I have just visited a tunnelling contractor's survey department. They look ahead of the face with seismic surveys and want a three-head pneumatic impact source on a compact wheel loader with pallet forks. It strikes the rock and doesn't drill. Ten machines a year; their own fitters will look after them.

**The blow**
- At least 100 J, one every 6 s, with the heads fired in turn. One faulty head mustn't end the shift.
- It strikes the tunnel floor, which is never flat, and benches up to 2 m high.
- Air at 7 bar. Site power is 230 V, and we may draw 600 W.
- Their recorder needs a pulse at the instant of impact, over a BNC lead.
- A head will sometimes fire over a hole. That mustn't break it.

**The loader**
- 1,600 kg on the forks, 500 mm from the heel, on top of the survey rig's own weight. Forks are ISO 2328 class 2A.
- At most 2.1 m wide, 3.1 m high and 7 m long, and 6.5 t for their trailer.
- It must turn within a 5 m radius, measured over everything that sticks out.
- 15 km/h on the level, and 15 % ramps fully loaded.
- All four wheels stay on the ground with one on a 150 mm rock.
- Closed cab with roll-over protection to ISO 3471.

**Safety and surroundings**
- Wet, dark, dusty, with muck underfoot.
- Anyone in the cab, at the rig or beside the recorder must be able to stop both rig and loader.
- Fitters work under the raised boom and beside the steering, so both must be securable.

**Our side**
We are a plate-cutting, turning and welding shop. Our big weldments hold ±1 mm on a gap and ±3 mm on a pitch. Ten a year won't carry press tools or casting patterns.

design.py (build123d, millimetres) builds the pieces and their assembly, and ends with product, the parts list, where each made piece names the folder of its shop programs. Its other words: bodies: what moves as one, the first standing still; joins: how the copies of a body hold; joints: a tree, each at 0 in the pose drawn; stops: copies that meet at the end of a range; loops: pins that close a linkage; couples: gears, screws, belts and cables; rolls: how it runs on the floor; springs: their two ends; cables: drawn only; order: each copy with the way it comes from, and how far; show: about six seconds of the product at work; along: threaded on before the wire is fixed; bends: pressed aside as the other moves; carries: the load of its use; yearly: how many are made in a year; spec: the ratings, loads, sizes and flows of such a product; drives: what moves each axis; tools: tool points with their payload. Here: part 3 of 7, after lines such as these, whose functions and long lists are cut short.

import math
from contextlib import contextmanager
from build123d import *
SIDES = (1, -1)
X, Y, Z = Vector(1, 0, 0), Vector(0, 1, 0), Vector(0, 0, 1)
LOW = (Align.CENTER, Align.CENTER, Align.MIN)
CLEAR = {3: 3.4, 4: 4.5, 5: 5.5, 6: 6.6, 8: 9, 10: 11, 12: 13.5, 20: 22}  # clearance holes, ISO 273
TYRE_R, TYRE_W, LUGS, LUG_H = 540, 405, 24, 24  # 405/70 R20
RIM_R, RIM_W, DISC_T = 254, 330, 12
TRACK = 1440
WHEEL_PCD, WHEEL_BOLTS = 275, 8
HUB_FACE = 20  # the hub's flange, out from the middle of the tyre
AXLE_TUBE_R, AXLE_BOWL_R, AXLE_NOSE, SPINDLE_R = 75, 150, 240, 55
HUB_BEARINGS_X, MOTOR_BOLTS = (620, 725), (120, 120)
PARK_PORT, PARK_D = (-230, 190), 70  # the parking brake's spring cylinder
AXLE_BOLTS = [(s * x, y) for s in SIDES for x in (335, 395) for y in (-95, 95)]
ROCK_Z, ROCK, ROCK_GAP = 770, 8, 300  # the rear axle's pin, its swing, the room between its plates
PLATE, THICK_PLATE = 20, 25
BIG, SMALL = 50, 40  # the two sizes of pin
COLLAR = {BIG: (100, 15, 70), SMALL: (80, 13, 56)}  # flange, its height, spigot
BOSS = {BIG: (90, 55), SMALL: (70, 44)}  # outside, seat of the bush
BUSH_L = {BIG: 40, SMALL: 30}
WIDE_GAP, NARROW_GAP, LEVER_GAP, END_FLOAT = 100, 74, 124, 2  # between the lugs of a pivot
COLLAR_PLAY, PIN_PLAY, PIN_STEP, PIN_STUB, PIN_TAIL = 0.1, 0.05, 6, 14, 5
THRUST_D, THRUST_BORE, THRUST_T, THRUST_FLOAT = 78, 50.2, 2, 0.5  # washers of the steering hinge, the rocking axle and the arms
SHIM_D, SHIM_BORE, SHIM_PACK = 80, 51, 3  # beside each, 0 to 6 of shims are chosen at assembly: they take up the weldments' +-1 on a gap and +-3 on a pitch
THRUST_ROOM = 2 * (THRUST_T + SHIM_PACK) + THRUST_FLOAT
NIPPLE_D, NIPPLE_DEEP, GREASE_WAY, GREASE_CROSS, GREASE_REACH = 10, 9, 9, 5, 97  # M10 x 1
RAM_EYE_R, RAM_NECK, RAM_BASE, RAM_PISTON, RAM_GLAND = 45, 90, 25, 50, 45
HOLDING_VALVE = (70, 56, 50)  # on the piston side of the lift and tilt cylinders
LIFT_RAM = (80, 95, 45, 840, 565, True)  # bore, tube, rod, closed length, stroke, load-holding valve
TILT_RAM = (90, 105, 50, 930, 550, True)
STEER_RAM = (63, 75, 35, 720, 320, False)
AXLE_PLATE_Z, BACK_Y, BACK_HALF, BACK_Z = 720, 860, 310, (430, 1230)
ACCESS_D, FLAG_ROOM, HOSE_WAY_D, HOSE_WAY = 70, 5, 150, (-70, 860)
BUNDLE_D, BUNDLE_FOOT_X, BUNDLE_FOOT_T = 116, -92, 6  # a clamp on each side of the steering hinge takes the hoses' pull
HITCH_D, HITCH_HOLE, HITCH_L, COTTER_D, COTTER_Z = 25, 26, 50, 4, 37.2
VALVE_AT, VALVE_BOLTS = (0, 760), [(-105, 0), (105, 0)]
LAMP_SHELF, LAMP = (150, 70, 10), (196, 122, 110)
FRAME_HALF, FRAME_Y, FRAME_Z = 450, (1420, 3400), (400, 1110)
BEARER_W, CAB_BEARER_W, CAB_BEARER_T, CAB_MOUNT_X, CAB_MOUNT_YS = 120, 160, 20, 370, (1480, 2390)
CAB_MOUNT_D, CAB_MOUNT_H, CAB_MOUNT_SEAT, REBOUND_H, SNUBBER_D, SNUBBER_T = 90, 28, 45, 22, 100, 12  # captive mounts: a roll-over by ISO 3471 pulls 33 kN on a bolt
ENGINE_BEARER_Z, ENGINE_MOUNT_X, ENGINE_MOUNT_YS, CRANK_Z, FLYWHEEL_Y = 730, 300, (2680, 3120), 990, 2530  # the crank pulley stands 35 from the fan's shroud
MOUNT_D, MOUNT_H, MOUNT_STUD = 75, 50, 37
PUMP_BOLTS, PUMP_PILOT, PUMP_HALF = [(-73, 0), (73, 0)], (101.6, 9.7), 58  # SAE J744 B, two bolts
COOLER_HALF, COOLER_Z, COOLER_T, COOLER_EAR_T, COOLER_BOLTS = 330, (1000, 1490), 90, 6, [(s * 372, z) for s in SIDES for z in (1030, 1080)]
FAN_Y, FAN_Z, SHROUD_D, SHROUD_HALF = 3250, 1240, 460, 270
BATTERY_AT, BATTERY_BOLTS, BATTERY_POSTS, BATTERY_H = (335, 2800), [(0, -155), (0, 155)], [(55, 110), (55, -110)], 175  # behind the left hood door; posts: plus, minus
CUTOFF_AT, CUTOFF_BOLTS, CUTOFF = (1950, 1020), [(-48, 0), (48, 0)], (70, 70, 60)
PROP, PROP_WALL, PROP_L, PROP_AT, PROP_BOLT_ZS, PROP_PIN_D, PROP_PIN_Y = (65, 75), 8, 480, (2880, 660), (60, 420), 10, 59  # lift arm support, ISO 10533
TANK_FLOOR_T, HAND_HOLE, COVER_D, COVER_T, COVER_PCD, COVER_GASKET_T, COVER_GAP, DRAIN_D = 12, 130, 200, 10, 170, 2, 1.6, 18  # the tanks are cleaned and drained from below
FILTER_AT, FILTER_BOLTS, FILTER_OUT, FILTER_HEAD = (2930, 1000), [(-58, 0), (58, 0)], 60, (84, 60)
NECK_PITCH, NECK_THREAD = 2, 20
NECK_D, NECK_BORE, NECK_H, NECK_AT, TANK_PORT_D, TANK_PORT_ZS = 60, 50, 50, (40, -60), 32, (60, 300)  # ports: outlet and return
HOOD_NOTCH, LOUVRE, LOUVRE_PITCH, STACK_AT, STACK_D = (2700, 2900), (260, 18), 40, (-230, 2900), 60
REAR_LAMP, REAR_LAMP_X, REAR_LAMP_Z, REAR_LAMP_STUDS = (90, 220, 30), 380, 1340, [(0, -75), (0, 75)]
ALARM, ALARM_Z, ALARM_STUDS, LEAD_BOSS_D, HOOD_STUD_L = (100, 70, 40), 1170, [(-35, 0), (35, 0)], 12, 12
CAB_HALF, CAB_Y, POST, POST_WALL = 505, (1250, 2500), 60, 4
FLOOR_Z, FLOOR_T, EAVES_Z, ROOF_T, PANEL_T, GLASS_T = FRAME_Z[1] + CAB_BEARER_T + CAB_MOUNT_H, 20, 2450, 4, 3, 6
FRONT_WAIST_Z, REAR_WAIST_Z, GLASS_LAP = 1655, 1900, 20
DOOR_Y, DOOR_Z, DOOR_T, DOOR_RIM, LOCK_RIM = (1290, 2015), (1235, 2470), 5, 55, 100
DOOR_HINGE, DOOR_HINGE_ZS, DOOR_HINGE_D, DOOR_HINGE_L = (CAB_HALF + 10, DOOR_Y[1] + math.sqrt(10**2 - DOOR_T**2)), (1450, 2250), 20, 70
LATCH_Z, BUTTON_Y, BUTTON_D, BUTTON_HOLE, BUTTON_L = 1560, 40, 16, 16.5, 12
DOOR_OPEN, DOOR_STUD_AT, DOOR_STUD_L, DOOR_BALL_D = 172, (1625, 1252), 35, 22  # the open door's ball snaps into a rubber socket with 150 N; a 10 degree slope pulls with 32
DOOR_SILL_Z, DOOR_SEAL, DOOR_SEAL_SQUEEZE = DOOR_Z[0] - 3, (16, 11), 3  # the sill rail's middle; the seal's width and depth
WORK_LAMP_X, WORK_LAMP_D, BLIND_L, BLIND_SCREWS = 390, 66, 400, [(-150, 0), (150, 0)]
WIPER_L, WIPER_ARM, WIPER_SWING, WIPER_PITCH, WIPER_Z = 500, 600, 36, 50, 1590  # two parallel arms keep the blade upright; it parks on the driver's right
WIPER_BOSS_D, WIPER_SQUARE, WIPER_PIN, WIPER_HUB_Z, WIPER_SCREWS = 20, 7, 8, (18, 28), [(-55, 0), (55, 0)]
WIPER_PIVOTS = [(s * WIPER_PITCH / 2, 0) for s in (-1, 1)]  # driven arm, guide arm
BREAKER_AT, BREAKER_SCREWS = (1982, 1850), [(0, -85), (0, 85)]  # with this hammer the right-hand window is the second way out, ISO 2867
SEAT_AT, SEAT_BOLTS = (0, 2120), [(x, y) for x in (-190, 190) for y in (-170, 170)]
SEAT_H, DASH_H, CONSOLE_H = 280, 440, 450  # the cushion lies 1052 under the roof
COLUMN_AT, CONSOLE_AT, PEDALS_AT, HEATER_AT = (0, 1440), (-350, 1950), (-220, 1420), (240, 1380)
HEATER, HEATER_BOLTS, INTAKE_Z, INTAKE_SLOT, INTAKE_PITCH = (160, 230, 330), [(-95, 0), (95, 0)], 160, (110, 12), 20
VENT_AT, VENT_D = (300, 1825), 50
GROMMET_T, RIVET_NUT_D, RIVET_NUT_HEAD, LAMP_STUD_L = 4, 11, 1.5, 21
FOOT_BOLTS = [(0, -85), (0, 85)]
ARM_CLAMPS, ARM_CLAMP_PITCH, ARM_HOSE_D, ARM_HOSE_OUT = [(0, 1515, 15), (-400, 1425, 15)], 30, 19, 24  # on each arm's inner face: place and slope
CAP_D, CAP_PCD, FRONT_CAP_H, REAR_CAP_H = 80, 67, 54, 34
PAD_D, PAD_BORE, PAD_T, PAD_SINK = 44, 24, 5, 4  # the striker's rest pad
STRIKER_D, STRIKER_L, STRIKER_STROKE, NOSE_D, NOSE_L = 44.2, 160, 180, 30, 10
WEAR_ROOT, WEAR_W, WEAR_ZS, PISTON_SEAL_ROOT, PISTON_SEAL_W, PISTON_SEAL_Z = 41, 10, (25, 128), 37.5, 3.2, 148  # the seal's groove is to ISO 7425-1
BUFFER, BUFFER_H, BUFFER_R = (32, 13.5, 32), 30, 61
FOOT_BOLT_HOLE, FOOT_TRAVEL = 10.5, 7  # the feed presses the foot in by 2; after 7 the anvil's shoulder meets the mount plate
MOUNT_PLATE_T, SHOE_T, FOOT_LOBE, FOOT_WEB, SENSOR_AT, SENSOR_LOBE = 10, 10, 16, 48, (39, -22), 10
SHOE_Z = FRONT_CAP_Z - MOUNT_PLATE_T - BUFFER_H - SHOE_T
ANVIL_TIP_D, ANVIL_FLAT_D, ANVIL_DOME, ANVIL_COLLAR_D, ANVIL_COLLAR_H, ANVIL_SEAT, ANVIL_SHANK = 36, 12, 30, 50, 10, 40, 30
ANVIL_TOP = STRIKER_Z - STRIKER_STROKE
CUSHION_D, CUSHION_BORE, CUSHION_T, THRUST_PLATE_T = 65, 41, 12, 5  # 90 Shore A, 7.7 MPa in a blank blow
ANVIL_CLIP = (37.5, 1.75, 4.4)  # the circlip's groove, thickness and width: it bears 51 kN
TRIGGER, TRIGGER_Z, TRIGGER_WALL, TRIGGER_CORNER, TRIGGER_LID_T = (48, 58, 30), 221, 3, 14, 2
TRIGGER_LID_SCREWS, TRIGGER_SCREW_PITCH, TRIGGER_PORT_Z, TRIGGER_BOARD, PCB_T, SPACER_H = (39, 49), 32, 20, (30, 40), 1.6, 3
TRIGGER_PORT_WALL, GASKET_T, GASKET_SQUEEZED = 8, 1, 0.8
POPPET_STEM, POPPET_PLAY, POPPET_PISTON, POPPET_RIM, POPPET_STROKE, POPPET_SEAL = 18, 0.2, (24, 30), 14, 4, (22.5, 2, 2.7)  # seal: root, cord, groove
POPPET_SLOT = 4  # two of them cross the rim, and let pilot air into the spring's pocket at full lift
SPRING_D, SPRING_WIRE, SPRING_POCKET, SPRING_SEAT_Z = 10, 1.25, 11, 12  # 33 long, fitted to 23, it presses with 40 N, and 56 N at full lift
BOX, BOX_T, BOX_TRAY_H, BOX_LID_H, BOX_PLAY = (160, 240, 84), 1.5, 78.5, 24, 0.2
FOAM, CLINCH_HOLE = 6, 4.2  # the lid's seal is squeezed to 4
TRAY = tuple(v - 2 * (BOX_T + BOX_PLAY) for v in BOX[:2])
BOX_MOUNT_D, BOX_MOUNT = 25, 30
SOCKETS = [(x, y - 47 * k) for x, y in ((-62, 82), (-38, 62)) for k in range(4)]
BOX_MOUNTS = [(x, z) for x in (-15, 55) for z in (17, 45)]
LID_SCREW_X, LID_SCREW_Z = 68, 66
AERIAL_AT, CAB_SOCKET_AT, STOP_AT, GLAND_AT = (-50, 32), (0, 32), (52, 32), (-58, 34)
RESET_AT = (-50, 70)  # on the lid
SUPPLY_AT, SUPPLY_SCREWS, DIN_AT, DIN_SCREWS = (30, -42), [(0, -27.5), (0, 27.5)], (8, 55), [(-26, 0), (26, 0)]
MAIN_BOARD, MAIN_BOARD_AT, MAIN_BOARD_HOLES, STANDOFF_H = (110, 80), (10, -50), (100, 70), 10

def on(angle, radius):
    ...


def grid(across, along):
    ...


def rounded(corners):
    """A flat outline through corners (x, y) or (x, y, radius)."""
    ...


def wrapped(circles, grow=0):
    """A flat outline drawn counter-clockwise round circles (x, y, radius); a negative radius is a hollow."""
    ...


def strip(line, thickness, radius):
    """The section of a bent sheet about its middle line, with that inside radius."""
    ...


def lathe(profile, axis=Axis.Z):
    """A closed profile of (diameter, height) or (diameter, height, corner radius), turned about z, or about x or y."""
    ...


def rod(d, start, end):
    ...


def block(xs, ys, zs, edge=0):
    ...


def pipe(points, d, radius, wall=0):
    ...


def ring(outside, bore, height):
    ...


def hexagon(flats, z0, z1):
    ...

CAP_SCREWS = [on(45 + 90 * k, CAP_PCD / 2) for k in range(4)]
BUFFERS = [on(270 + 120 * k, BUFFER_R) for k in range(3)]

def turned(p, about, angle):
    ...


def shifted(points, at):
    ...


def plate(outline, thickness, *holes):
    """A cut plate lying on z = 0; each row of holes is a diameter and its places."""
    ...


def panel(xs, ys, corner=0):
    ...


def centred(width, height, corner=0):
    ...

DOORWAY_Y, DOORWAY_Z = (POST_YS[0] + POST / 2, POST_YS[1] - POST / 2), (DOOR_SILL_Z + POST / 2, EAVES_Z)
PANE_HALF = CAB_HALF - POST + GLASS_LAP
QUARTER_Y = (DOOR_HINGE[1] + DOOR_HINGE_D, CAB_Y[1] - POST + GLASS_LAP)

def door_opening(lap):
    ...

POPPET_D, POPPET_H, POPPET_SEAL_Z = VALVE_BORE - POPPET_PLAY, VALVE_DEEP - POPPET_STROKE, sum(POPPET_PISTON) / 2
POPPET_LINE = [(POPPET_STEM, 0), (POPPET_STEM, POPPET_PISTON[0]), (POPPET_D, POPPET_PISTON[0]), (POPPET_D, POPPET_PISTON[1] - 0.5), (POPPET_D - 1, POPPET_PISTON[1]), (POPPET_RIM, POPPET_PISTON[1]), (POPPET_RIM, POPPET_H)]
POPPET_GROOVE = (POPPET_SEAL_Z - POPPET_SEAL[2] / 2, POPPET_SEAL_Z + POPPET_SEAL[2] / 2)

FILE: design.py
def make_poppet():
    """7 bar shut it with 178 N and open it with 193; open, it gives 188 mm2. From full lift, pilot air and spring push it home with 403 N against 372, even if none gets under the rim."""
    with BuildPart() as part:
        with BuildSketch(Plane.XZ):
            add(rounded([(0, 0), *[(d / 2, z) for d, z in POPPET_LINE], (0, POPPET_H)]))
            add(panel((POPPET_SEAL[0] / 2, POPPET_D), POPPET_GROOVE), mode=Mode.SUBTRACT)
        revolve(axis=Axis.Z)
        with Locations((0, 0, POPPET_H)):
            Hole(SPRING_POCKET / 2, POPPET_H - SPRING_SEAT_Z)
        with BuildSketch(Plane.XY.offset(POPPET_PISTON[1])):
            for turn in (0, 90):
                Rectangle(POPPET_D, POPPET_SLOT, rotation=turn)
        extrude(amount=POPPET_H, mode=Mode.SUBTRACT)
    return part.part


def make_rest_pad():
    return plate(Face(Wire.make_circle(PAD_D / 2)), PAD_T, (PAD_BORE, [(0, 0)]))


STRIKER_LINE = [(NOSE_D - 2, 0), (NOSE_D, 1), (NOSE_D, NOSE_L - 3), (STRIKER_D, NOSE_L), (STRIKER_D, STRIKER_L - 1), (STRIKER_D - 2, STRIKER_L)]
STRIKER_GROOVES = [(WEAR_ROOT, z, z + WEAR_W) for z in WEAR_ZS] + [(PISTON_SEAL_ROOT, PISTON_SEAL_Z - PISTON_SEAL_W / 2, PISTON_SEAL_Z + PISTON_SEAL_W / 2)]


def make_striker():
    """1.84 kg. Preload shortens its stroke by 2; 7 bar then offer 198 J, of which hose, valve and exhaust leave about 130 J at 12 m/s."""
    with BuildPart() as part:
        with BuildSketch(Plane.XZ):
            add(rounded([(0, 0), *[(d / 2, z) for d, z in STRIKER_LINE], (0, STRIKER_L)]))
            for root, low, high in STRIKER_GROOVES:
                add(panel((root / 2, STRIKER_D), (low, high)), mode=Mode.SUBTRACT)
        revolve(axis=Axis.Z)
    return part.part


SHOE_TOP = SHOE_Z + SHOE_T
ANVIL_CLIP_Z, ANVIL_SHOULDER_Z = SHOE_TOP + CUSHION_T + THRUST_PLATE_T, SHOE_TOP + BUFFER_H - FOOT_TRAVEL
ANVIL_DOME_H = math.sqrt(ANVIL_DOME**2 - (ANVIL_FLAT_D / 2) ** 2) - math.sqrt(ANVIL_DOME**2 - (ANVIL_TIP_D / 2) ** 2)
ANVIL_FOOT = [(ANVIL_TIP_D, ANVIL_DOME_H), (ANVIL_TIP_D, SHOE_Z - ANVIL_COLLAR_H - 5), (ANVIL_COLLAR_D, SHOE_Z - ANVIL_COLLAR_H + 2), (ANVIL_COLLAR_D, SHOE_Z)]
ANVIL_STEM = [(ANVIL_SEAT, SHOE_Z), (ANVIL_SEAT, ANVIL_SHOULDER_Z - 0.5), (ANVIL_SEAT - 1, ANVIL_SHOULDER_Z), (ANVIL_SHANK + 1, ANVIL_SHOULDER_Z), (ANVIL_SHANK - PIN_PLAY, ANVIL_SHOULDER_Z + 3), (ANVIL_SHANK - PIN_PLAY, ANVIL_TOP - 1), (ANVIL_SHANK - 2, ANVIL_TOP)]
ANVIL_GROOVE = (ANVIL_CLIP[0], ANVIL_CLIP_Z, ANVIL_CLIP_Z + ANVIL_CLIP[1] + 0.1)


def make_anvil():
    with BuildPart() as part:
        with BuildSketch(Plane.XZ):
            with BuildLine():
                RadiusArc((ANVIL_FLAT_D / 2, 0), (ANVIL_TIP_D / 2, ANVIL_DOME_H), -ANVIL_DOME)
                Polyline(*[(d / 2, z) for d, z in ANVIL_FOOT + ANVIL_STEM], (0, ANVIL_TOP), (0, 0), (ANVIL_FLAT_D / 2, 0))
            make_face()
            add(panel((ANVIL_GROOVE[0] / 2, ANVIL_SEAT), ANVIL_GROOVE[1:]), mode=Mode.SUBTRACT)
        revolve(axis=Axis.Z)
    return part.part


def make_anvil_cushion():
    return plate(Face(Wire.make_circle(CUSHION_D / 2)), CUSHION_T, (CUSHION_BORE, [(0, 0)]))


def make_thrust_plate():
    """It spreads the circlip's load over the cushion."""
    return plate(Face(Wire.make_circle(CUSHION_D / 2)), THRUST_PLATE_T, (ANVIL_SEAT + 0.3, [(0, 0)]))


def foot_outline(webs):
    return wrapped([c for spot, web in zip(BUFFERS, webs) for c in ((*spot, FOOT_LOBE), web)])


FOOT_WEBS = [(*on(330 + 120 * k, FOOT_WEB - CAP_D / 2), CAP_D / 2) for k in range(3)]


def make_mount_plate():
    return plate(foot_outline(FOOT_WEBS), MOUNT_PLATE_T, (ANVIL_SHANK + 1.5, [(0, 0)]), (FOOT_BOLT_HOLE, BUFFERS), (CLEAR[6], CAP_SCREWS))


def make_shoe():
    return plate(foot_outline([(*SENSOR_AT, SENSOR_LOBE), *FOOT_WEBS[1:]]), SHOE_T, (ANVIL_SEAT + 0.3, [(0, 0)]), (CLEAR[8], BUFFERS), (6, [SENSOR_AT]))


TRIGGER_POCKET, TRIGGER_POCKET_Y = (TRIGGER[0] - 2 * TRIGGER_WALL, TRIGGER[1] - TRIGGER_WALL - TRIGGER_PORT_WALL), (TRIGGER_WALL - TRIGGER_PORT_WALL) / 2
TRIGGER_SCREWS = [(0, s * TRIGGER_SCREW_PITCH / 2) for s in SIDES]
TRIGGER_EDGE, TRIGGER_TAP, LEAD_HOLE = 4, 8, 7


def make_trigger_box():
    with BuildPart() as part:
        with BuildSketch():
            RectangleRounded(*TRIGGER[:2], TRIGGER_EDGE)
        extrude(amount=TRIGGER[2])
        with BuildSketch(Plane.XY.offset(TRIGGER_WALL)):
            with Locations((0, TRIGGER_POCKET_Y)):
                RectangleRounded(*TRIGGER_POCKET, TRIGGER_CORNER)
        extrude(amount=TRIGGER[2], mode=Mode.SUBTRACT)
        with Locations(*TRIGGER_SCREWS):
            Hole(CLEAR[3] / 2)
        with Locations(*[(*p, TRIGGER[2]) for p in grid(*TRIGGER_LID_SCREWS)]):
            Hole(1.5, TRIGGER_TAP)
        for d, way in ((12, Y), (LEAD_HOLE, -Y)):  # M12 x 1 for the socket above, the sensor's lead below
            add(rod(d, Z * TRIGGER_PORT_Z, Z * TRIGGER_PORT_Z + way * TRIGGER[1]), mode=Mode.SUBTRACT)
    return part.part


def make_trigger_gasket():
    with BuildPart() as part:
        with BuildSketch():
            RectangleRounded(*TRIGGER[:2], TRIGGER_EDGE)
            with Locations((0, TRIGGER_POCKET_Y)):
                RectangleRounded(*TRIGGER_POCKET, TRIGGER_CORNER, mode=Mode.SUBTRACT)
            with Locations(*grid(*TRIGGER_LID_SCREWS)):
                Circle(CLEAR[3] / 2, mode=Mode.SUBTRACT)
        extrude(amount=GASKET_T)
    return part.part


def make_trigger_lid():
    return plate(centred(*TRIGGER[:2], TRIGGER_EDGE), TRIGGER_LID_T, (CLEAR[3], grid(*TRIGGER_LID_SCREWS)))


BOARD_HOLE, TRIGGER_BOARD_CORNER, MAIN_BOARD_CORNER = 3.2, 6, 3


def make_trigger_board():
    return plate(centred(*TRIGGER_BOARD, TRIGGER_BOARD_CORNER), PCB_T, (BOARD_HOLE, TRIGGER_SCREWS))


def make_main_board():
    return plate(centred(*MAIN_BOARD, MAIN_BOARD_CORNER), PCB_T, (BOARD_HOLE, grid(*MAIN_BOARD_HOLES)))


def pan(size, depth, floor_holes, wall_holes):
    """A sheet with four sides folded up. Wall holes are (diameter, x, z, 1 for the top wall or -1)."""
    bend = 2 * BOX_T
    with BuildPart() as part:
        Box(size[0] - 2 * bend, size[1] - 2 * bend, BOX_T, align=LOW)
        for k in range(4):
            half, length = size[k % 2] / 2, size[1 - k % 2]
            with BuildSketch(Plane.XZ.rotated((0, 0, 90 * k))):
                add(strip([(half - 2 * bend, BOX_T / 2), (half - BOX_T / 2, BOX_T / 2), (half - BOX_T / 2, 2 * bend)], BOX_T, BOX_T))
            extrude(amount=length / 2 - bend, both=True)
            add(Rot(0, 0, 90 * k) * block((half - BOX_T, half), (BOX_T + BOX_PLAY - length / 2, length / 2 - BOX_T - BOX_PLAY), (bend + BOX_T, depth)))
        for d, spots in floor_holes:
            with Locations(*spots):
                Hole(d / 2, bend)
        for d, x, z, wall in wall_holes:
            add(rod(d, (x, 0, z), (x, wall * size[1], z)), mode=Mode.SUBTRACT)
    return part.part


LID_SCREWS = [(s * LID_SCREW_X, wall) for s in SIDES for wall in SIDES]
TRAY_SCREWS = shifted(SUPPLY_SCREWS, SUPPLY_AT) + shifted(DIN_SCREWS, DIN_AT)
EARTH_AT, LID_EARTH_AT = (-35, -104), (-55, 20)  # the earth studs, on bare metal
LOCK_WASHER_T, LUG_T, LUG_L, LUG_BARREL = 0.5, 0.8, 15, 4.5
TRAY_WALL_HOLES = [(CLEAR[6], x, z, -1) for x, z in BOX_MOUNTS] + [(12.2, *AERIAL_AT, 1), (12.2, *CAB_SOCKET_AT, 1), (22.3, *STOP_AT, 1), (16.2, *GLAND_AT, -1)] + [(CLINCH_HOLE, x, LID_SCREW_Z, wall) for x, wall in LID_SCREWS]
LID_WALL_HOLES = [(CLEAR[3], x, BOX[2] - LID_SCREW_Z, wall) for x, wall in LID_SCREWS]


def make_box_tray():
    # the slits at its corners are closed with sealant, which is not drawn
    return pan(TRAY, BOX_TRAY_H, [(12.2, SOCKETS), (CLEAR[3], TRAY_SCREWS), (CLEAR[4], [EARTH_AT])], TRAY_WALL_HOLES)


MAIN_BOARD_SCREWS = shifted(grid(*MAIN_BOARD_HOLES), MAIN_BOARD_AT)


def make_box_lid():
    return pan(BOX[:2], BOX_LID_H, [(CLEAR[3], [(-x, y) for x, y in MAIN_BOARD_SCREWS]), (CLEAR[4], [(-LID_EARTH_AT[0], LID_EARTH_AT[1])]), (12.2, [(-RESET_AT[0], RESET_AT[1])])], LID_WALL_HOLES)


# ================================================================ bought: wheels and axles
def solid(adds, cuts=()):
    """A bought piece, to its outer sizes."""
    with BuildPart() as part:
        add(list(adds))
        if cuts:
            add(list(cuts), mode=Mode.SUBTRACT)
    return part.part


def bores(d, spots, z0, z1):
    return [rod(d, (*p, z0), (*p, z1)) for p in spots]


def both_ends(half):
    return half + [(p[0], -p[1], *p[2:]) for p in half[::-1]]


def make_tyre():
    """Its axis is z. The grooves of both halves slant the same way, so it runs either way round."""
    bead, half, d = RIM_W / 2, TYRE_W / 2, 2 * TYRE_R
    outside = [(2 * RIM_R, bead - 25), (2 * RIM_R, bead), (2 * RIM_R + 50, bead), (760, half + 8, 200), (d - 150, half - 3), (d - 56, half - 12), (d - 22, half - 45), (d, half - 120)]
    inside = [(d - 100, half - 70), (d - 170, half - 40), (760, half - 14, 180), (2 * RIM_R + 50, bead - 25)]
    groove = Solid.extrude(Plane.YZ * rounded([(-62, -14), (-22, -14), (-10, 45), (62, half - 40), (75, half + 20), (5, half + 20), (-8, half - 35), (-68, 60)]), X * d)
    floor = Solid.extrude(Plane.XZ.offset(-100) * rounded([(TYRE_R - LUG_H, -20), (d, -20), (d, half + 30), (TYRE_R - 115, half + 30), (TYRE_R - LUG_H - 22, half - 35), (TYRE_R - LUG_H, half - 110)]), -Y * 200)
    with BuildPart() as part:
        add(lathe(both_ends(outside) + both_ends(inside[::-1])[::-1]))
        with PolarLocations(0, LUGS):
            add([groove & floor, Rot(0, 0, 6) * Rot(180, 0, 0) * (groove & floor)], mode=Mode.SUBTRACT)
    return part.part


WHEEL_BOLT_SPOTS = [on(360 * k / WHEEL_BOLTS, WHEEL_PCD / 2) for k in range(WHEEL_BOLTS)]


def make_rim():
    bead, d = RIM_W / 2, 2 * RIM_R
    outside = [(d - 50, 60), (d, 100), (d, bead), (d + 44, bead), (d + 44, bead + 12), (d + 32, bead + 12), (d + 32, bead + 6), (d - 12, bead + 6), (d - 12, 103), (d - 62, 63)]
    well = outside + [(a, -b) for a, b in outside[::-1]]
    return solid([lathe(well), Pos(0, 0, HUB_FACE) * ring(d - 56, 221, DISC_T)], bores(CLEAR[20], WHEEL_BOLT_SPOTS, 0, 60))


HUB_X = TRACK / 2 + HUB_FACE
SUN_X, SUN_R, PLANET_R = HUB_X + 70, 20, 36


def axle_housing(extras, cuts):
    """The axle lies along x with its nose toward +y. Disc brakes sit in the drums at its ends; a spring applies them for parking, and oil releases it."""
    bowl = [(2 * AXLE_BOWL_R, 90), (2 * AXLE_TUBE_R, 220), (2 * AXLE_TUBE_R, 520), (260, 535), (260, 598), (2 * SPINDLE_R + 20, 598), (2 * SPINDLE_R + 20, HUB_BEARINGS_X[0]), (2 * SPINDLE_R, HUB_BEARINGS_X[0]),
            (2 * SPINDLE_R, HUB_BEARINGS_X[1] + 30), (2 * SPINDLE_R + 20, HUB_BEARINGS_X[1] + 30), (2 * SPINDLE_R + 20, HUB_BEARINGS_X[1] + 50), (0, HUB_BEARINGS_X[1] + 50)]
    room = [(2 * AXLE_BOWL_R - 30, 85), (90.2, 85), (90.2, 120), (2 * AXLE_TUBE_R - 30, 230), (2 * AXLE_TUBE_R - 30, 560), (2 * SUN_R + 0.2, 580), (2 * SUN_R + 0.2, HUB_X + 100), (0, HUB_X + 100)]
    return solid([lathe(both_ends(bowl), Axis.X), rod(180, Y * 60, Y * AXLE_NOSE), block((-75, 75), (AXLE_NOSE - 30, AXLE_NOSE), (-75, 75)), rod(PARK_D, (PARK_PORT[0], 62, 0), (*PARK_PORT, 0)), *extras],
                 [*[rod(12, (x, AXLE_NOSE - 28, z), (x, AXLE_NOSE, z)) for x, z in grid(*MOTOR_BOLTS)], lathe(both_ends(room), Axis.X), rod(50.2, Y * 60, Y * AXLE_NOSE), rod(100, Y * 60, Y * 150), *cuts])


def make_front_axle():
    top = AXLE_PLATE_Z - TYRE_R
    return axle_housing([block(sorted((s * 310, s * 420)), (-125, 125), (30, top), 6) for s in SIDES], bores(20, AXLE_BOLTS, top - 45, top))

def make_rear_axle():
    up, half = ROCK_Z - TYRE_R, (ROCK_GAP - THRUST_ROOM) / 2
    return axle_housing([rod(110, (0, -half, up), (0, half, up)), block((-40, 40), (-110, 110), (90, up))], [rod(BOSS[BIG][1], (0, -half, up), (0, half, up))])


def make_hub():
    """Planet carrier and wheel flange; its axis is z, measured from the middle of the axle."""
    first, last = HUB_BEARINGS_X[0], HUB_BEARINGS_X[1] + 30
    shell = [(170, 600), (220, 600), (220, HUB_X - 28), (330, HUB_X - 28), (330, HUB_X), (220, HUB_X), (220, HUB_X + 110, 15), (0, HUB_X + 110), (0, SUN_X + 21), (195, SUN_X + 21), (195, last + 5), (170, last + 5),
             (170, last - 30), (150, last - 30), (150, first + 30), (170, first + 30)]
    return solid([lathe(shell), *bores(2 * PLANET_R, [on(120 * k, SUN_R + PLANET_R + 0.5) for k in range(3)], SUN_X - 20, SUN_X + 22)], bores(20, WHEEL_BOLT_SPOTS, HUB_X - 28, HUB_X))


def make_hub_bearing():
    return solid([ring(170, 2 * SPINDLE_R + 0.1, 30)])


def make_half_shaft():
    return solid([lathe([(0, 12), (40, 12), (76, 30), (76, 40), (2 * SUN_R, 40), (2 * SUN_R, SUN_X + 20), (0, SUN_X + 20)])])


def make_differential():
    cage = both_ends([(130, 45), (130, 84), (90, 84), (90, 118), (2 * SUN_R + 0.2, 118), (2 * SUN_R + 0.2, 40.5), (100, 40.5)])
    return solid([lathe(cage), lathe([(125, 41), (260, 41), (260, 66), (125, 66)]), rod(20, -X * 60, X * 60)])


def make_pinion():
    """Bevel pinion, shaft and the motor's cylinder block; its axis is z."""
    return solid([lathe([(0, 72), (60, 72), (81, 125), (81, 149), (50, 149), (50, AXLE_NOSE + 1), (110, AXLE_NOSE + 1), (110, AXLE_NOSE + 140), (0, AXLE_NOSE + 140)])])


def make_drive_motor():
    return solid([lathe([(0, 190), (120, 190), (136, 170), (136, 0), (0, 0)]), block((-75, 75), (-75, 75), (0, 18)), block((-55, 55), (-40, 40), (170, 205))], [rod(112, Z * 0, Z * 141), *bores(CLEAR[12], grid(*MOTOR_BOLTS), 0, 18)])


# ================================================================ bought: hydraulic cylinders and pivots
def ram_eye(x, way, neck):
    half = (NARROW_GAP - END_FLOAT) / 2
    return [rod(2 * RAM_EYE_R, (x, -half, 0), (x, half, 0)), block(sorted((x, x + way * neck)), (-half + 6, half - 6), (-30, 30))], [rod(SMALL + COLLAR_PLAY, (x, -half, 0), (x, half, 0))]


def ram_mouth(ram):
    return RAM_NECK + RAM_BASE + RAM_PISTON + ram[4] + RAM_GLAND


def ram_ports(ram):
    return [Vector(RAM_NECK + RAM_BASE + 10, 0, ram[1] / 2 + (HOLDING_VALVE[2] if ram[5] else 12)), Vector(ram_mouth(ram) - RAM_GLAND - 10, 0, ram[1] / 2 + 12)]


def ram_barrel(ram):
    bore, tube, stem, _, _, held = ram
    mouth, (eye, hole) = ram_mouth(ram), ram_eye(0, 1, RAM_NECK + 2)
    shell = lathe([(0, RAM_NECK), (tube - 6, RAM_NECK), (tube, RAM_NECK + 3), (tube, mouth - 3), (tube - 6, mouth), (0, mouth)], Axis.X)
    (x, _, top), (long, wide, _) = ram_ports(ram)[0], HOLDING_VALVE
    valve = [block((x - long / 2, x + long / 2), (-wide / 2, wide / 2), (tube / 2 + 4, top - 4), 2)] if held else []
    return solid([shell, *eye, *valve, *[rod(30, (p.X, 0, 0), p) for p in ram_ports(ram)]], [rod(bore, X * (RAM_NECK + RAM_BASE), X * (mouth - RAM_GLAND)), rod(stem + 0.1, X * (mouth - RAM_GLAND), X * mouth), *hole])


def ram_rod(ram):
    bore, _, stem, closed, *_ = ram
    tail, (eye, hole) = RAM_NECK + RAM_BASE, ram_eye(closed, -1, RAM_EYE_R + 10)
    return solid([rod(bore - 0.1, X * tail, X * (tail + RAM_PISTON)), rod(stem, X * tail, X * (closed - RAM_EYE_R)), *eye], hole)


def make_lift_barrel():
    return ram_barrel(LIFT_RAM)


def make_lift_rod():
    return ram_rod(LIFT_RAM)


def make_tilt_barrel():
    return ram_barrel(TILT_RAM)


def make_tilt_rod():
    return ram_rod(TILT_RAM)


def make_steering_barrel():
    return ram_barrel(STEER_RAM)


def make_steering_rod():
    return ram_rod(STEER_RAM)


def make_coupler_block():
    """Two flat-face couplers for tools that need oil; they point along -x."""
    return solid([block((-30, 30), (-42, 42), (0, 45)), *[rod(32, (-85, y, 24), (0, y, 24)) for y in (-20, 20)]])


def make_arm_clamp():
    """Two hoses run along its x."""
    half, top = ARM_CLAMP_PITCH / 2 + ARM_HOSE_D * 0.75, ARM_HOSE_OUT + ARM_HOSE_D * 0.75
    return solid([block((-15, 15), (-half, half), (0, top)), hexagon(HEX[8][0], top, top + HEX[8][1])], [rod(ARM_HOSE_D, (-15, s * ARM_CLAMP_PITCH / 2, ARM_HOSE_OUT), (15, s * ARM_CLAMP_PITCH / 2, ARM_HOSE_OUT)) for s in SIDES])


def make_big_bush():
    # wrapped bushes come 0.1 over size for an H7 seat; all three are drawn as pressed in
    return solid([ring(BOSS[BIG][1], BIG, BUSH_L[BIG])])


def make_small_bush():
    return solid([ring(BOSS[SMALL][1], SMALL, BUSH_L[SMALL])])


def make_thrust_washer():
    return solid([ring(THRUST_D, THRUST_BORE, THRUST_T)])


def make_shim_pack():
    return solid([ring(SHIM_D, SHIM_BORE, SHIM_PACK)])


def make_prop_pin():
    """A sprung ball near its tip keeps it in."""
    d, grip = PROP_PIN_D, PROP[0]
    shaft = lathe([(0, -grip - 10), (d - 2, -grip - 10), (d, -grip - 9), (d, 0), (d + 6, 0), (d + 6, 8), (0, 8)])
    return solid([shaft, Pos(d / 2 - 1.4, 0, -grip - 2) * Solid.make_sphere(2), Solid.make_torus(13, 1.5, Plane((0, 0, 18), z_dir=Y))])


def make_hitch_pin():
    shaft = lathe([(0, -HITCH_L), (HITCH_D - 4, -HITCH_L), (HITCH_D, 3 - HITCH_L), (HITCH_D, 0), (HITCH_D + 11, 0), (HITCH_D + 11, 8, 2), (0, 8)])
    return solid([shaft], [rod(COTTER_D + 0.2, (0, -HITCH_D, -COTTER_Z), (0, HITCH_D, -COTTER_Z))])


def make_spring_cotter():
    """Its straight leg lies along y."""
    wide = (HITCH_D + COTTER_D) / 2
    return solid([pipe([(0, 25, 0), (0, -45, 0), (wide, -45, 0), (wide, 20, 0)], COTTER_D, wide / 2 - 1)])


def make_anvil_circlip():
    groove, thickness, width = ANVIL_CLIP
    with BuildPart() as part:
        with BuildSketch():
            with Locations((0, 0.2 * width)):
                Circle(groove / 2 + 0.8 * width)
            with Locations((0, -groove / 2)):
                RectangleRounded(3.2 * width, 2.4 * width, 1)
            Circle(groove / 2, mode=Mode.SUBTRACT)
            Rectangle(1.2 * width, ANVIL_SEAT, align=(Align.CENTER, Align.MAX), mode=Mode.SUBTRACT)
        extrude(amount=thickness)
    return part.part


def make_grease_nipple():
    return solid([rod(NIPPLE_D, -Z * 5.5, Z), hexagon(11, 0, 3), lathe([(0, 2), (5.8, 2), (4.8, 5.5), (6.5, 7.5), (4.5, 10.5), (0, 10.5)])])


# ================================================================ bought: engine bay
def rubber_mount(d, height, thread, stud):
    return solid([rod(d, Z * 0, Z * height), rod(thread, -Z * stud, Z * (height + stud))])


def make_big_mount():
    return rubber_mount(MOUNT_D, MOUNT_H, 12, MOUNT_STUD)


def make_cab_mount():
    """The upper half; its spigot passes through the bearer, and its steel sleeve on through the lower half."""
    sleeve = -CAB_BEARER_T - REBOUND_H
    return solid([lathe([(21, sleeve), (30, sleeve), (30, -CAB_BEARER_T), (CAB_MOUNT_SEAT - 0.4, -CAB_BEARER_T), (CAB_MOUNT_SEAT - 0.4, 0), (CAB_MOUNT_D, 0, 4), (CAB_MOUNT_D, CAB_MOUNT_H, 4), (21, CAB_MOUNT_H)])])


def make_rebound_rubber():
    return solid([lathe([(30.2, 0), (CAB_MOUNT_D, 0, 4), (CAB_MOUNT_D, REBOUND_H, 4), (30.2, REBOUND_H)])])


def make_box_mount():
    return rubber_mount(BOX_MOUNT_D, BOX_MOUNT, 6, 18)


ENGINE_MOUNTS = [(s * ENGINE_MOUNT_X, y) for y in ENGINE_MOUNT_YS for s in SIDES]
ENGINE_FOOT_Z = ENGINE_BEARER_Z + PLATE + MOUNT_H
ENGINE_ORIGIN = Vector(0, FLYWHEEL_Y, CRANK_Z)
INJECTION_PUMP = (-215, -145), (250, 400), (120, 220)  # the throttle cable and the run solenoid's lead end on its front face


def make_engine():
    """Four cylinders in line; the origin is the middle of the flywheel housing's face."""
    foot = ENGINE_FOOT_Z - CRANK_Z
    feet = shifted(ENGINE_MOUNTS, (0, -FLYWHEEL_Y))
    stack, hub = Vector(STACK_AT[0], STACK_AT[1] - FLYWHEEL_Y, 0), Vector(0, FAN_Y, FAN_Z) - ENGINE_ORIGIN
    castings = [rod(380, Y * 0, Y * 110), block((-150, 150), (100, 630), (-130, 300), 15), block((-115, 115), (225, 515), (-300, -110), 25), block((-125, 125), (110, 620), (280, 410), 10), block((-90, 90), (125, 605), (390, 480), 25)]
    legs = [s for x, y in feet for s in (block(sorted((x / 3, x * 1.13)), (y - 40, y + 40), (foot, foot + 15)), block(sorted((x / 3, x * 0.6)), (y - 40, y + 40), (foot, -60)))]
    fittings = [rod(110, (195, 100, 20), (195, 330, 20)), rod(130, (200, 470, 200), (200, 620, 200)), rod(170, (130, 60, 600), (130, 420, 600)), rod(70, (90, 240, 400), (130, 240, 560)),  # starter, alternator, air filter
                rod(160, (stack.X, 150, 470), (stack.X, 560, 470)), rod(70, (-100, 340, 350), (stack.X, 340, 440)), rod(STACK_D, stack + Z * 500, stack + Z * 930), rod(130, (0, 620, 0), (0, 670, 0)), rod(110, (0, 620, FAN_Z - CRANK_Z), hub + Y * 15),  # silencer, stack, pulleys
                block(*INJECTION_PUMP, 6)]
    fan = [Pos(hub) * Rot(0, 360 * k / 7, 0) * Rot(0, 0, 20) * block((-45, 45), (-2, 2), (20, 215)) for k in range(7)]
    return solid(castings + legs + fittings + fan, bores(CLEAR[12], feet, foot, foot + 15) + [rod(12, (x, 0, z), (x, 30, z)) for x, z in PUMP_BOLTS] + [rod(PUMP_PILOT[0], Y * 0, Y * 12), rod(STACK_D - 6, stack + Z * 600, stack + Z * 930)])


def make_pumps():
    """Swash-plate drive pump with the gear pump on its back; SAE J744 B two-bolt flange with its pilot. Two solenoids send the pedal's pressure to the forward or the reverse side of the swash plate."""
    flange = Solid.extrude(wrapped([(*PUMP_BOLTS[0], 15), (0, 0, 60), (*PUMP_BOLTS[1], 15), (0, 0, 60)]), Z * 18)
    pilot = lathe([(0, -PUMP_PILOT[1]), (PUMP_PILOT[0] - 2, -PUMP_PILOT[1]), (PUMP_PILOT[0] - 0.05, 1 - PUMP_PILOT[1]), (PUMP_PILOT[0] - 0.05, 1), (0, 1)])
    direction = [block((-30, 30), (50, 100), (235, 295), 3), rod(36, (-95, 80, 276), (95, 80, 276))]
    return solid([flange, pilot, *direction, rod(110, Z * 10, Z * 60), block((-PUMP_HALF, PUMP_HALF), (-90, 90), (50, 260), 20), rod(110, Z * 250, Z * 300), block((-55, 55), (-65, 65), (290, 400), 20)], bores(14.3, PUMP_BOLTS, 0, 18))


def make_cooler():
    """Water and oil cooler; z runs forward from the tail plate. The fan runs in its shroud, and foam seals it to the hood's grille."""
    half, (low, high), back, r = COOLER_HALF, COOLER_Z, -PLATE - COOLER_EAR_T, SHROUD_D / 2
    fins = [block((x - 4, x + 4), (low + 30, high - 40), (z, z + 10)) for x in range(-240, 241, 40) for z in (0, COOLER_T - 10)]
    ears = [block(sorted((s * (half - 14), s * x)), (low + 10, FRAME_Z[1] - 10), (back, z)) for s in SIDES for x, z in ((half - 8, 5), (half + 65, -PLATE))]
    foam = [block((10 - half, half - 10), (high - 35, high - 12), (-12, 1)), *[block(sorted((s * (half - 30), s * (half - 10))), (FRAME_Z[1] + 5, high - 20), (-12, 1)) for s in SIDES]]
    shroud = [block((-SHROUD_HALF, SHROUD_HALF), (FAN_Z - r - 6, FAN_Z + r + 6), (COOLER_T - 9, COOLER_T + 35)), *bores(SHROUD_D + 6, [(0, FAN_Z)], COOLER_T, COOLER_T + 75)]
    room = [block((3 - SHROUD_HALF, SHROUD_HALF - 3), (FAN_Z - r - 1, FAN_Z + r + 1), (COOLER_T, COOLER_T + 32)), *bores(SHROUD_D, [(0, FAN_Z)], COOLER_T + 30, COOLER_T + 75)]
    return solid([block((-half, half), COOLER_Z, (0, COOLER_T), 8), rod(50, (0, high - 10, 45), (0, high + 25, 45)), *ears, *foam, *shroud], fins + room + bores(CLEAR[10], COOLER_BOLTS, back, -PLATE))


def make_battery():
    return solid([block((-87, 87), (-139, 139), (0, BATTERY_H), 6), block((-40, 40), (-170, 170), (0, 10)), *bores(18, BATTERY_POSTS, BATTERY_H - 5, BATTERY_H + 17)], bores(CLEAR[8], BATTERY_BOLTS, 0, 10))


def make_valve_block():
    return solid([block((-85, 85), (-55, 55), (0, 90), 4), block((-125, 125), (-25, 25), (0, 14)), *bores(36, [(x, 0) for x in (-50, 0, 50)], 80, 130)], bores(CLEAR[10], VALVE_BOLTS, 0, 14))


def make_filler_cap():
    return solid([lathe([(NECK_D, -NECK_THREAD), (80, -NECK_THREAD), (80, 12, 6), (0, 12), (0, 0), (NECK_D, 0)])])


def make_drain_plug():
    return solid([rod(DRAIN_D, -Z * 12, Z), rod(23, Z * 0, Z * 4), hexagon(17, 3, 12)])


def make_oil_filter():
    """Its foot lies on z = 0, the can hangs toward -y."""
    long, high = FILTER_HEAD
    head = block((-long / 2, long / 2), (-high / 2, high / 2), (4, FILTER_OUT + 50), 4)
    can = Pos(0, 0, FILTER_OUT) * lathe([(0, -210), (95, -210, 12), (95, 1 - high / 2), (0, 1 - high / 2)], Axis.Y)
    return solid([block((-75, 75), (-20, 20), (0, 8)), head, can], bores(CLEAR[8], FILTER_BOLTS, 0, 8))


STEM_L, RETURN_STEM_L, STEM_BRANCH = 50, 80, Vector(32, 0, 32)


def hose_stem(hose, length=STEM_L):
    return solid([lathe([(0, 0), (42, 0), (42, 8), (hose, 10), (hose, length), (0, length)])], [rod(0.85 * hose, Z * 0, Z * length)])


def make_suction_stem():
    return hose_stem(32)


def make_return_stem():
    """Its branch takes the pilot oil back without pressure."""
    root = Z * STEM_BRANCH.Z
    return solid([hose_stem(19, RETURN_STEM_L), rod(12, root + X * 7, STEM_BRANCH)], [rod(9, root, STEM_BRANCH)])


def make_fuel_stem():
    return hose_stem(8)


def make_main_fuse():
    """It clamps on the battery's plus post."""
    return solid([block((-14, 14), (-40, 14), (0, 14), 2)], [rod(18, Z * 0, Z * 14)])


def make_isolator():
    """It clamps on the battery's minus post; the knob parts the battery from the machine."""
    return solid([block((-14, 14), (-14, 60), (0, 14), 2), rod(14, (0, 38, 10), (0, 38, 26)), rod(40, (0, 38, 24), (0, 38, 40))], [rod(18, Z * 0, Z * 14)])


def make_pilot_cutoff():
    """Without current it shuts the pilot supply and lets the pilot circuit off to the tank."""
    long, high, deep = CUTOFF
    return solid([block((-60, 60), (-20, 20), (0, 8)), block((-long / 2, long / 2), (-high / 2, high / 2), (0, deep), 3), rod(36, Z * (deep - 1), Z * (deep + 45))], bores(CLEAR[8], CUTOFF_BOLTS, 0, 8))


def make_horn():
    return solid([block((-12, 12), (-70, 12), (0, 3)), Pos(0, -62, 2) * lathe([(0, 0), (30, 0), (40, 18), (90, 22), (90, 34, 4), (0, 38)])], bores(CLEAR[8], [(0, 0)], 0, 3))


def hood_fitting(size, studs):
    """Two studs and the boss of its lead pass through the hood."""
    return [Solid.extrude(centred(*size[:2], 12), Z * size[2]), *bores(6, studs, -HOOD_STUD_L, 1), rod(LEAD_BOSS_D, -Z * 8, Z)]


def make_rear_lamp():
    return solid(hood_fitting(REAR_LAMP, REAR_LAMP_STUDS))


def make_rear_lens():
    return plate(centred(REAR_LAMP[0] - 10, REAR_LAMP[1] - 10, 8), 8)


def make_reversing_alarm():
    return solid(hood_fitting(ALARM, ALARM_STUDS), [block((-30, 30), (y - 3, y + 3), (ALARM[2] - 5, ALARM[2])) for y in (-18, -6, 6, 18)])


def grommet(hole, wall):
    bore, lip = hole - 2 * GROMMET_T, hole + 2 * GROMMET_T
    return solid([lathe([(bore, -GROMMET_T, 3), (lip, -GROMMET_T, 3), (lip, 0), (hole, 0), (hole, wall), (lip, wall), (lip, wall + GROMMET_T, 3), (bore, wall + GROMMET_T, 3)])])


def make_frame_grommet():
    return grommet(HOSE_WAY_D - 20, PLATE)


def make_hose_clamp():
    """A rubber-lined band that stands off its plate, clear of the grommet."""
    r, band = BUNDLE_D / 2, (8, 30)
    foot = [block((BUNDLE_FOOT_X - 12, -r - 14), (-15, 15), (0, BUNDLE_FOOT_T)), block((-r - 18, -r - 14), (-15, 15), (0, band[1])), block((-r - 18, -r - 1), (-8, 8), band)]
    return solid([Pos(0, 0, band[0]) * ring(BUNDLE_D + 8, BUNDLE_D, band[1] - band[0]), *foot], bores(CLEAR[8], [(BUNDLE_FOOT_X, 0)], 0, BUNDLE_FOOT_T))


# ================================================================ bought: cab fittings and lamps
def pane(outline):
    return plate(outline, GLASS_T)


def make_windscreen():
    return pane(panel((-PANE_HALF, PANE_HALF), (FRONT_WAIST_Z + 10, EAVES_Z + GLASS_LAP - 5), 20))


def make_rear_window():
    return pane(panel((-PANE_HALF, PANE_HALF), (REAR_WAIST_Z + 10, EAVES_Z + GLASS_LAP), 20))


def make_quarter_glass():
    return pane(panel(QUARTER_Y, (FRONT_WAIST_Z + 5, EAVES_Z + GLASS_LAP), 20))


def make_door_glass():
    return pane(door_opening(GLASS_LAP))


def make_door_seal():
    """Stuck round the inside of the doorway, and trimmed beside the latch; its face is z = 0."""
    width, depth = DOOR_SEAL
    with BuildPart() as part:
        with BuildSketch():
            add(panel(DOORWAY_Y, DOORWAY_Z))
            add(panel(*[(low + width, high - width) for low, high in (DOORWAY_Y, DOORWAY_Z)]), mode=Mode.SUBTRACT)
        extrude(amount=-depth)
        add(block((DOORWAY_Y[0] + 9, DOORWAY_Y[0] + width), (LATCH_Z - 42, LATCH_Z + 42), (-depth, 0)), mode=Mode.SUBTRACT)
    return part.part


def make_glass_hammer():
    """It lies in its clip, the point toward +z."""
    hammer = [rod(18, (0, -70, 12), (0, 60, 12)), Pos(0, 55) * lathe([(0, 3), (16, 3), (16, 45), (2, 58), (0, 58)])]
    return solid([block((-12, 12), (-95, 95), (0, 4)), *hammer], bores(CLEAR[4], BREAKER_SCREWS, 0, 4))


def make_heater():
    """It draws through its filter from the front panel, and blows up the windscreen and at the feet; the cab stays under slight pressure."""
    (half, deep, high), front = (HEATER[0] / 2, HEATER[1] / 2, HEATER[2]), CAB_Y[0] - HEATER_AT[1]
    case = [block((-half, half), (-deep, deep), (0, high)), block((-half - 28, half + 28), (-20, 20), (0, 6)), block((-70, 70), (front, 1 - deep), (INTAKE_Z - 75, INTAKE_Z + 75)), block((-half, half), (-62, -30), (high - 1, high + 170))]
    mouths = [block((-60, 60), (front, front + 12), (INTAKE_Z - 65, INTAKE_Z + 65)), block((6 - half, half - 6), (-56, -36), (high + 150, high + 170)), rod(70, (0, deep - 8, 90), (0, deep, 90))]
    return solid(case, mouths + bores(CLEAR[8], HEATER_BOLTS, 0, 6))


def make_vent_flap():
    return solid([Solid.extrude(centred(VENT_D + 20, VENT_D + 20, 6), Z * 10)], [rod(VENT_D, Z * 0, Z * 7)])


def make_sun_blind():
    """Rolled up; z points down from the brow rail."""
    tabs = [block((x - 12, x + 12), (-12, 18), (0, 4)) for x, _ in BLIND_SCREWS]
    return solid([rod(18, (-BLIND_L / 2, 19, 9), (BLIND_L / 2, 19, 9)), *tabs], bores(CLEAR[8], BLIND_SCREWS, 0, 4))


def make_hinge_foot():
    return solid([lathe([(0, -DOOR_HINGE_L), (DOOR_HINGE_D, 15 - DOOR_HINGE_L), (DOOR_HINGE_D, 0), (12, 0), (12, 35), (0, 35)])])


def make_hinge_head():
    return solid([lathe([(0, DOOR_HINGE_L), (DOOR_HINGE_D, DOOR_HINGE_L - 15), (DOOR_HINGE_D, 0), (12.1, 0), (12.1, 36), (0, 36)])])


def make_door_latch():
    """The origin is on the door's inner face, at the back of the post. The lever opens it from inside, the push button from outside."""
    return solid([block((-30, 0), (10, BUTTON_Y + 14), (-40, 40)), block((-36, -28), (24, 110), (14, 30), 3)], [block((-30, -9.9), (10, 26), (-5.1, 5.1)), rod(BUTTON_D, (-BUTTON_L, BUTTON_Y, 0), (0, BUTTON_Y, 0))])


def make_door_button():
    return solid([lathe([(0, -BUTTON_L), (BUTTON_D, -BUTTON_L), (BUTTON_D, 0), (28, 0), (26, 6), (18, 6), (18, 14, 2), (0, 14)])])


def make_door_striker():
    return solid([block((-30, -8), (0, 4), (-25, 25)), rod(10, (-15, 0, 0), (-15, 25, 0))])


DOOR_BALL = turned((CAB_HALF + DOOR_T + DOOR_STUD_L, DOOR_STUD_AT[0]), DOOR_HINGE, DOOR_OPEN)  # with the door open
DOOR_STOP_X = CAB_HALF + PANEL_T + COLLAR[SMALL][1]


def make_door_stud():
    return solid([lathe([(0, 0), (26, 0), (26, 3), (12, 6), (12, DOOR_STUD_L), (0, DOOR_STUD_L)]), Pos(0, 0, DOOR_STUD_L) * Solid.make_sphere(DOOR_BALL_D / 2)])


def make_lever_stud():
    return make_door_stud()


def make_door_stop():
    """A rubber socket; its throat is 3 narrower than the ball."""
    middle, d = DOOR_BALL.X - DOOR_STOP_X, DOOR_BALL_D
    room = [(d + 3, middle + 14), (d - 3, middle + 9), (d - 3, middle + 7), (d + 1, middle + 3), (d + 1, middle - d / 2), (0, middle - d / 2)]
    return solid([lathe([(0, -10), (10, -10), (10, 0), (2 * d, 0), (2 * d, middle + 14, 3), *room])])


def make_door_handle():
    return solid([pipe([(0, -60, 0), (0, -60, 40), (0, 60, 40), (0, 60, 0)], 16, 16)])


def make_seat():
    with BuildPart() as part:
        add([block((-210, 210), (-190, 190), (0, 6)), block((-150, 150), (-150, 150), (0, SEAT_H - 100), 10), block((-240, 240), (-270, 210), (SEAT_H - 120, SEAT_H), 45)])
        with Locations(Location((0, 170, SEAT_H - 40), (-10, 0, 0))):
            add([block((-230, 230), (-50, 50), (0, 520), 42), block((-130, 130), (-35, 40), (490, 660), 30)])
        add(bores(CLEAR[8], SEAT_BOLTS, 0, 6), mode=Mode.SUBTRACT)
    return part.part


def pedestal(width):
    return block((-width / 2, width / 2), (-105, 105), (0, 6)), bores(CLEAR[8], FOOT_BOLTS, 0, 6)


def make_steering_column():
    """With the hydrostatic steering unit in its foot, ports downward. The left stalk selects forward, neutral or reverse; the right one works lamps, wiper and horn."""
    foot, holes = pedestal(130)
    top = Location((0, 10, DASH_H), (-25, 0, 0))
    wheel = [lathe([(d, z, 11) for d, z in ((310, 225), (370, 225), (370, 255), (310, 255))]), rod(70, Z * 0, Z * 255), *[Rot(0, 0, 30 + 120 * k) * block((20, 170), (-15, 15), (237, 243)) for k in range(3)]]
    wheel += [part for s in SIDES for part in (rod(12, Z * 140, (s * 150, 0, 160)), rod(26, (s * 120, 0, 156), (s * 180, 0, 164)))]
    return solid([foot, block((-55, 55), (-55, 55), (0, DASH_H), 12), block((-140, 140), (-70, 60), (DASH_H - 70, DASH_H + 50), 25), *[top * s for s in wheel]], holes)


def make_console():
    """From the front: joystick, stop button, hand throttle, parking brake lever."""
    (foot, holes), top = pedestal(110), CONSOLE_H
    joystick = [rod(22, (0, -90, top - 10), (0, -100, top + 90)), block((-22, 22), (-125, -78), (top + 75, top + 180), 18)]
    button = Pos(0, 20, top - 1) * lathe([(0, 0), (24, 0), (24, 18), (40, 18), (40, 32, 6), (0, 32)])
    lever = [rod(12, (0, 150, top - 5), (0, 125, top + 70)), rod(28, (-25, 125, top + 70), (25, 125, top + 70))]
    lever += [rod(8, (-35, 85, top - 5), (-35, 75, top + 55)), Pos(-35, 75, top + 60) * Solid.make_sphere(14)]
    return solid([foot, block((-50, 50), (-55, 55), (0, top - 70), 8), block((-65, 65), (-150, 200), (top - 90, top), 20), *joystick, button, *lever], holes)


def make_pedals():
    foot, holes = pedestal(220)
    return solid([foot, *[Location((x, 60, 3), (-35, 0, 0)) * block((-32, 32), (-170, 0), (-1, 12), 3) for x in (-65, 65)]], holes)


def lamp_face(grow):
    w, h, _ = LAMP
    return rounded([(-w / 2 - grow, -grow, 30 + grow), (w / 2 + grow, 14 - grow, 34 + grow), (w / 2 + grow, h - 14 + grow, 34 + grow), (-w / 2 - grow, h + grow, 30 + grow)])


def make_headlamp():
    """z points out through the lens."""
    _, h, deep = LAMP
    with BuildPart() as part:
        loft([Pos(0, -h / 2, 0) * lamp_face(0), Pos(0, -h / 2, -deep) * lamp_face(-22)], ruled=True)
        add(rod(36, (0, -h / 2 - 30, -deep / 2), (0, h / 2 - 16, -deep / 2)))
        add(rod(10, (0, -h / 2 - 30 - LAMP_SHELF[2], -deep / 2), (0, 0, -deep / 2)))
    return part.part


def make_left_headlamp():
    with BuildPart() as part:
        add(make_headlamp())
        mirror(about=Plane.YZ, mode=Mode.REPLACE)
    return part.part


def lamp_lens(xs):
    return solid([Solid.extrude(Pos(0, -LAMP[1] / 2) * lamp_face(-6), Z * 10) & block(xs, (-LAMP[1], LAMP[1]), (0, 10))])


def make_headlamp_lens():
    return solid([lamp_lens((-LAMP[0], 45)), Pos(-10, 0, 9) * lathe([(0, 0), (88, 0), (84, 4), (40, 11, 60), (0, 11)])])


def make_indicator_lens():
    return lamp_lens((48, LAMP[0]))


def make_rivet_nut():
    # the collar that folds up behind the wall is left out
    return solid([lathe([(8, -19), (RIVET_NUT_D, -19), (RIVET_NUT_D, 0), (16, 0), (16, RIVET_NUT_HEAD), (9, RIVET_NUT_HEAD), (9, -11), (8, -11)])])


def make_work_lamp():
    return solid([lathe([(0, -LAMP_STUD_L), (8, -LAMP_STUD_L), (8, 0), (24, 0), (24, 14), (WORK_LAMP_D, 30), (WORK_LAMP_D, 62), (0, 62)])])


def make_work_lamp_lens():
    return solid([lathe([(0, 0), (WORK_LAMP_D - 8, 0), (WORK_LAMP_D - 20, 5), (0, 7)])])


WIPER_TIP, WIPER_TIP_Z, WIPER_TIP_PIN = on(90 + WIPER_SWING, WIPER_ARM), (20, 26), 6  # from its pivot, as parked


def make_wiper_motor():
    """z points out through the front panel; the guide arm's pin stands beside the spindle."""
    (driven, guide), (low, high) = WIPER_PIVOTS, WIPER_HUB_Z
    case = [block((-70, 70), (-70, 25), (-55, 0)), rod(60, (-170, -38, -34), (-69, -38, -34)), *bores(WIPER_BOSS_D, WIPER_PIVOTS, -1, low - 0.2), *bores(WIPER_PIN, [guide], 0, high + 0.2), *bores(6, [guide], 0, high + 11)]
    return solid(case, bores(12.1, [driven], -40, low) + bores(6, WIPER_SCREWS, -14, 0))


def make_wiper_spindle():
    (low, high), half = WIPER_HUB_Z, WIPER_SQUARE / 2
    return solid([rod(12, -Z * 39.9, Z * low), block((-half, half), (-half, half), (0, high - 0.5)), rod(6, Z * 0, Z * (high + 11))])


def wiper_arm(seat):
    bar = Solid.extrude(Pos(0, 0, WIPER_TIP_Z[0]) * wrapped([(0, 0, 6), (*WIPER_TIP, 4)]), Z * (WIPER_TIP_Z[1] - WIPER_TIP_Z[0]))
    return solid([bar, *bores(22, [(0, 0)], *WIPER_HUB_Z), *bores(14, [WIPER_TIP], *WIPER_TIP_Z)], [seat, *bores(WIPER_TIP_PIN + 0.1, [WIPER_TIP], *WIPER_TIP_Z)])


def make_wiper():
    """The driven arm; its own spring presses the blade on the glass."""
    half = WIPER_SQUARE / 2
    return wiper_arm(block((-half, half), (-half, half), WIPER_HUB_Z))


def make_wiper_link():
    return wiper_arm(bores(WIPER_PIN + 0.1, [(0, 0)], *WIPER_HUB_Z)[0])
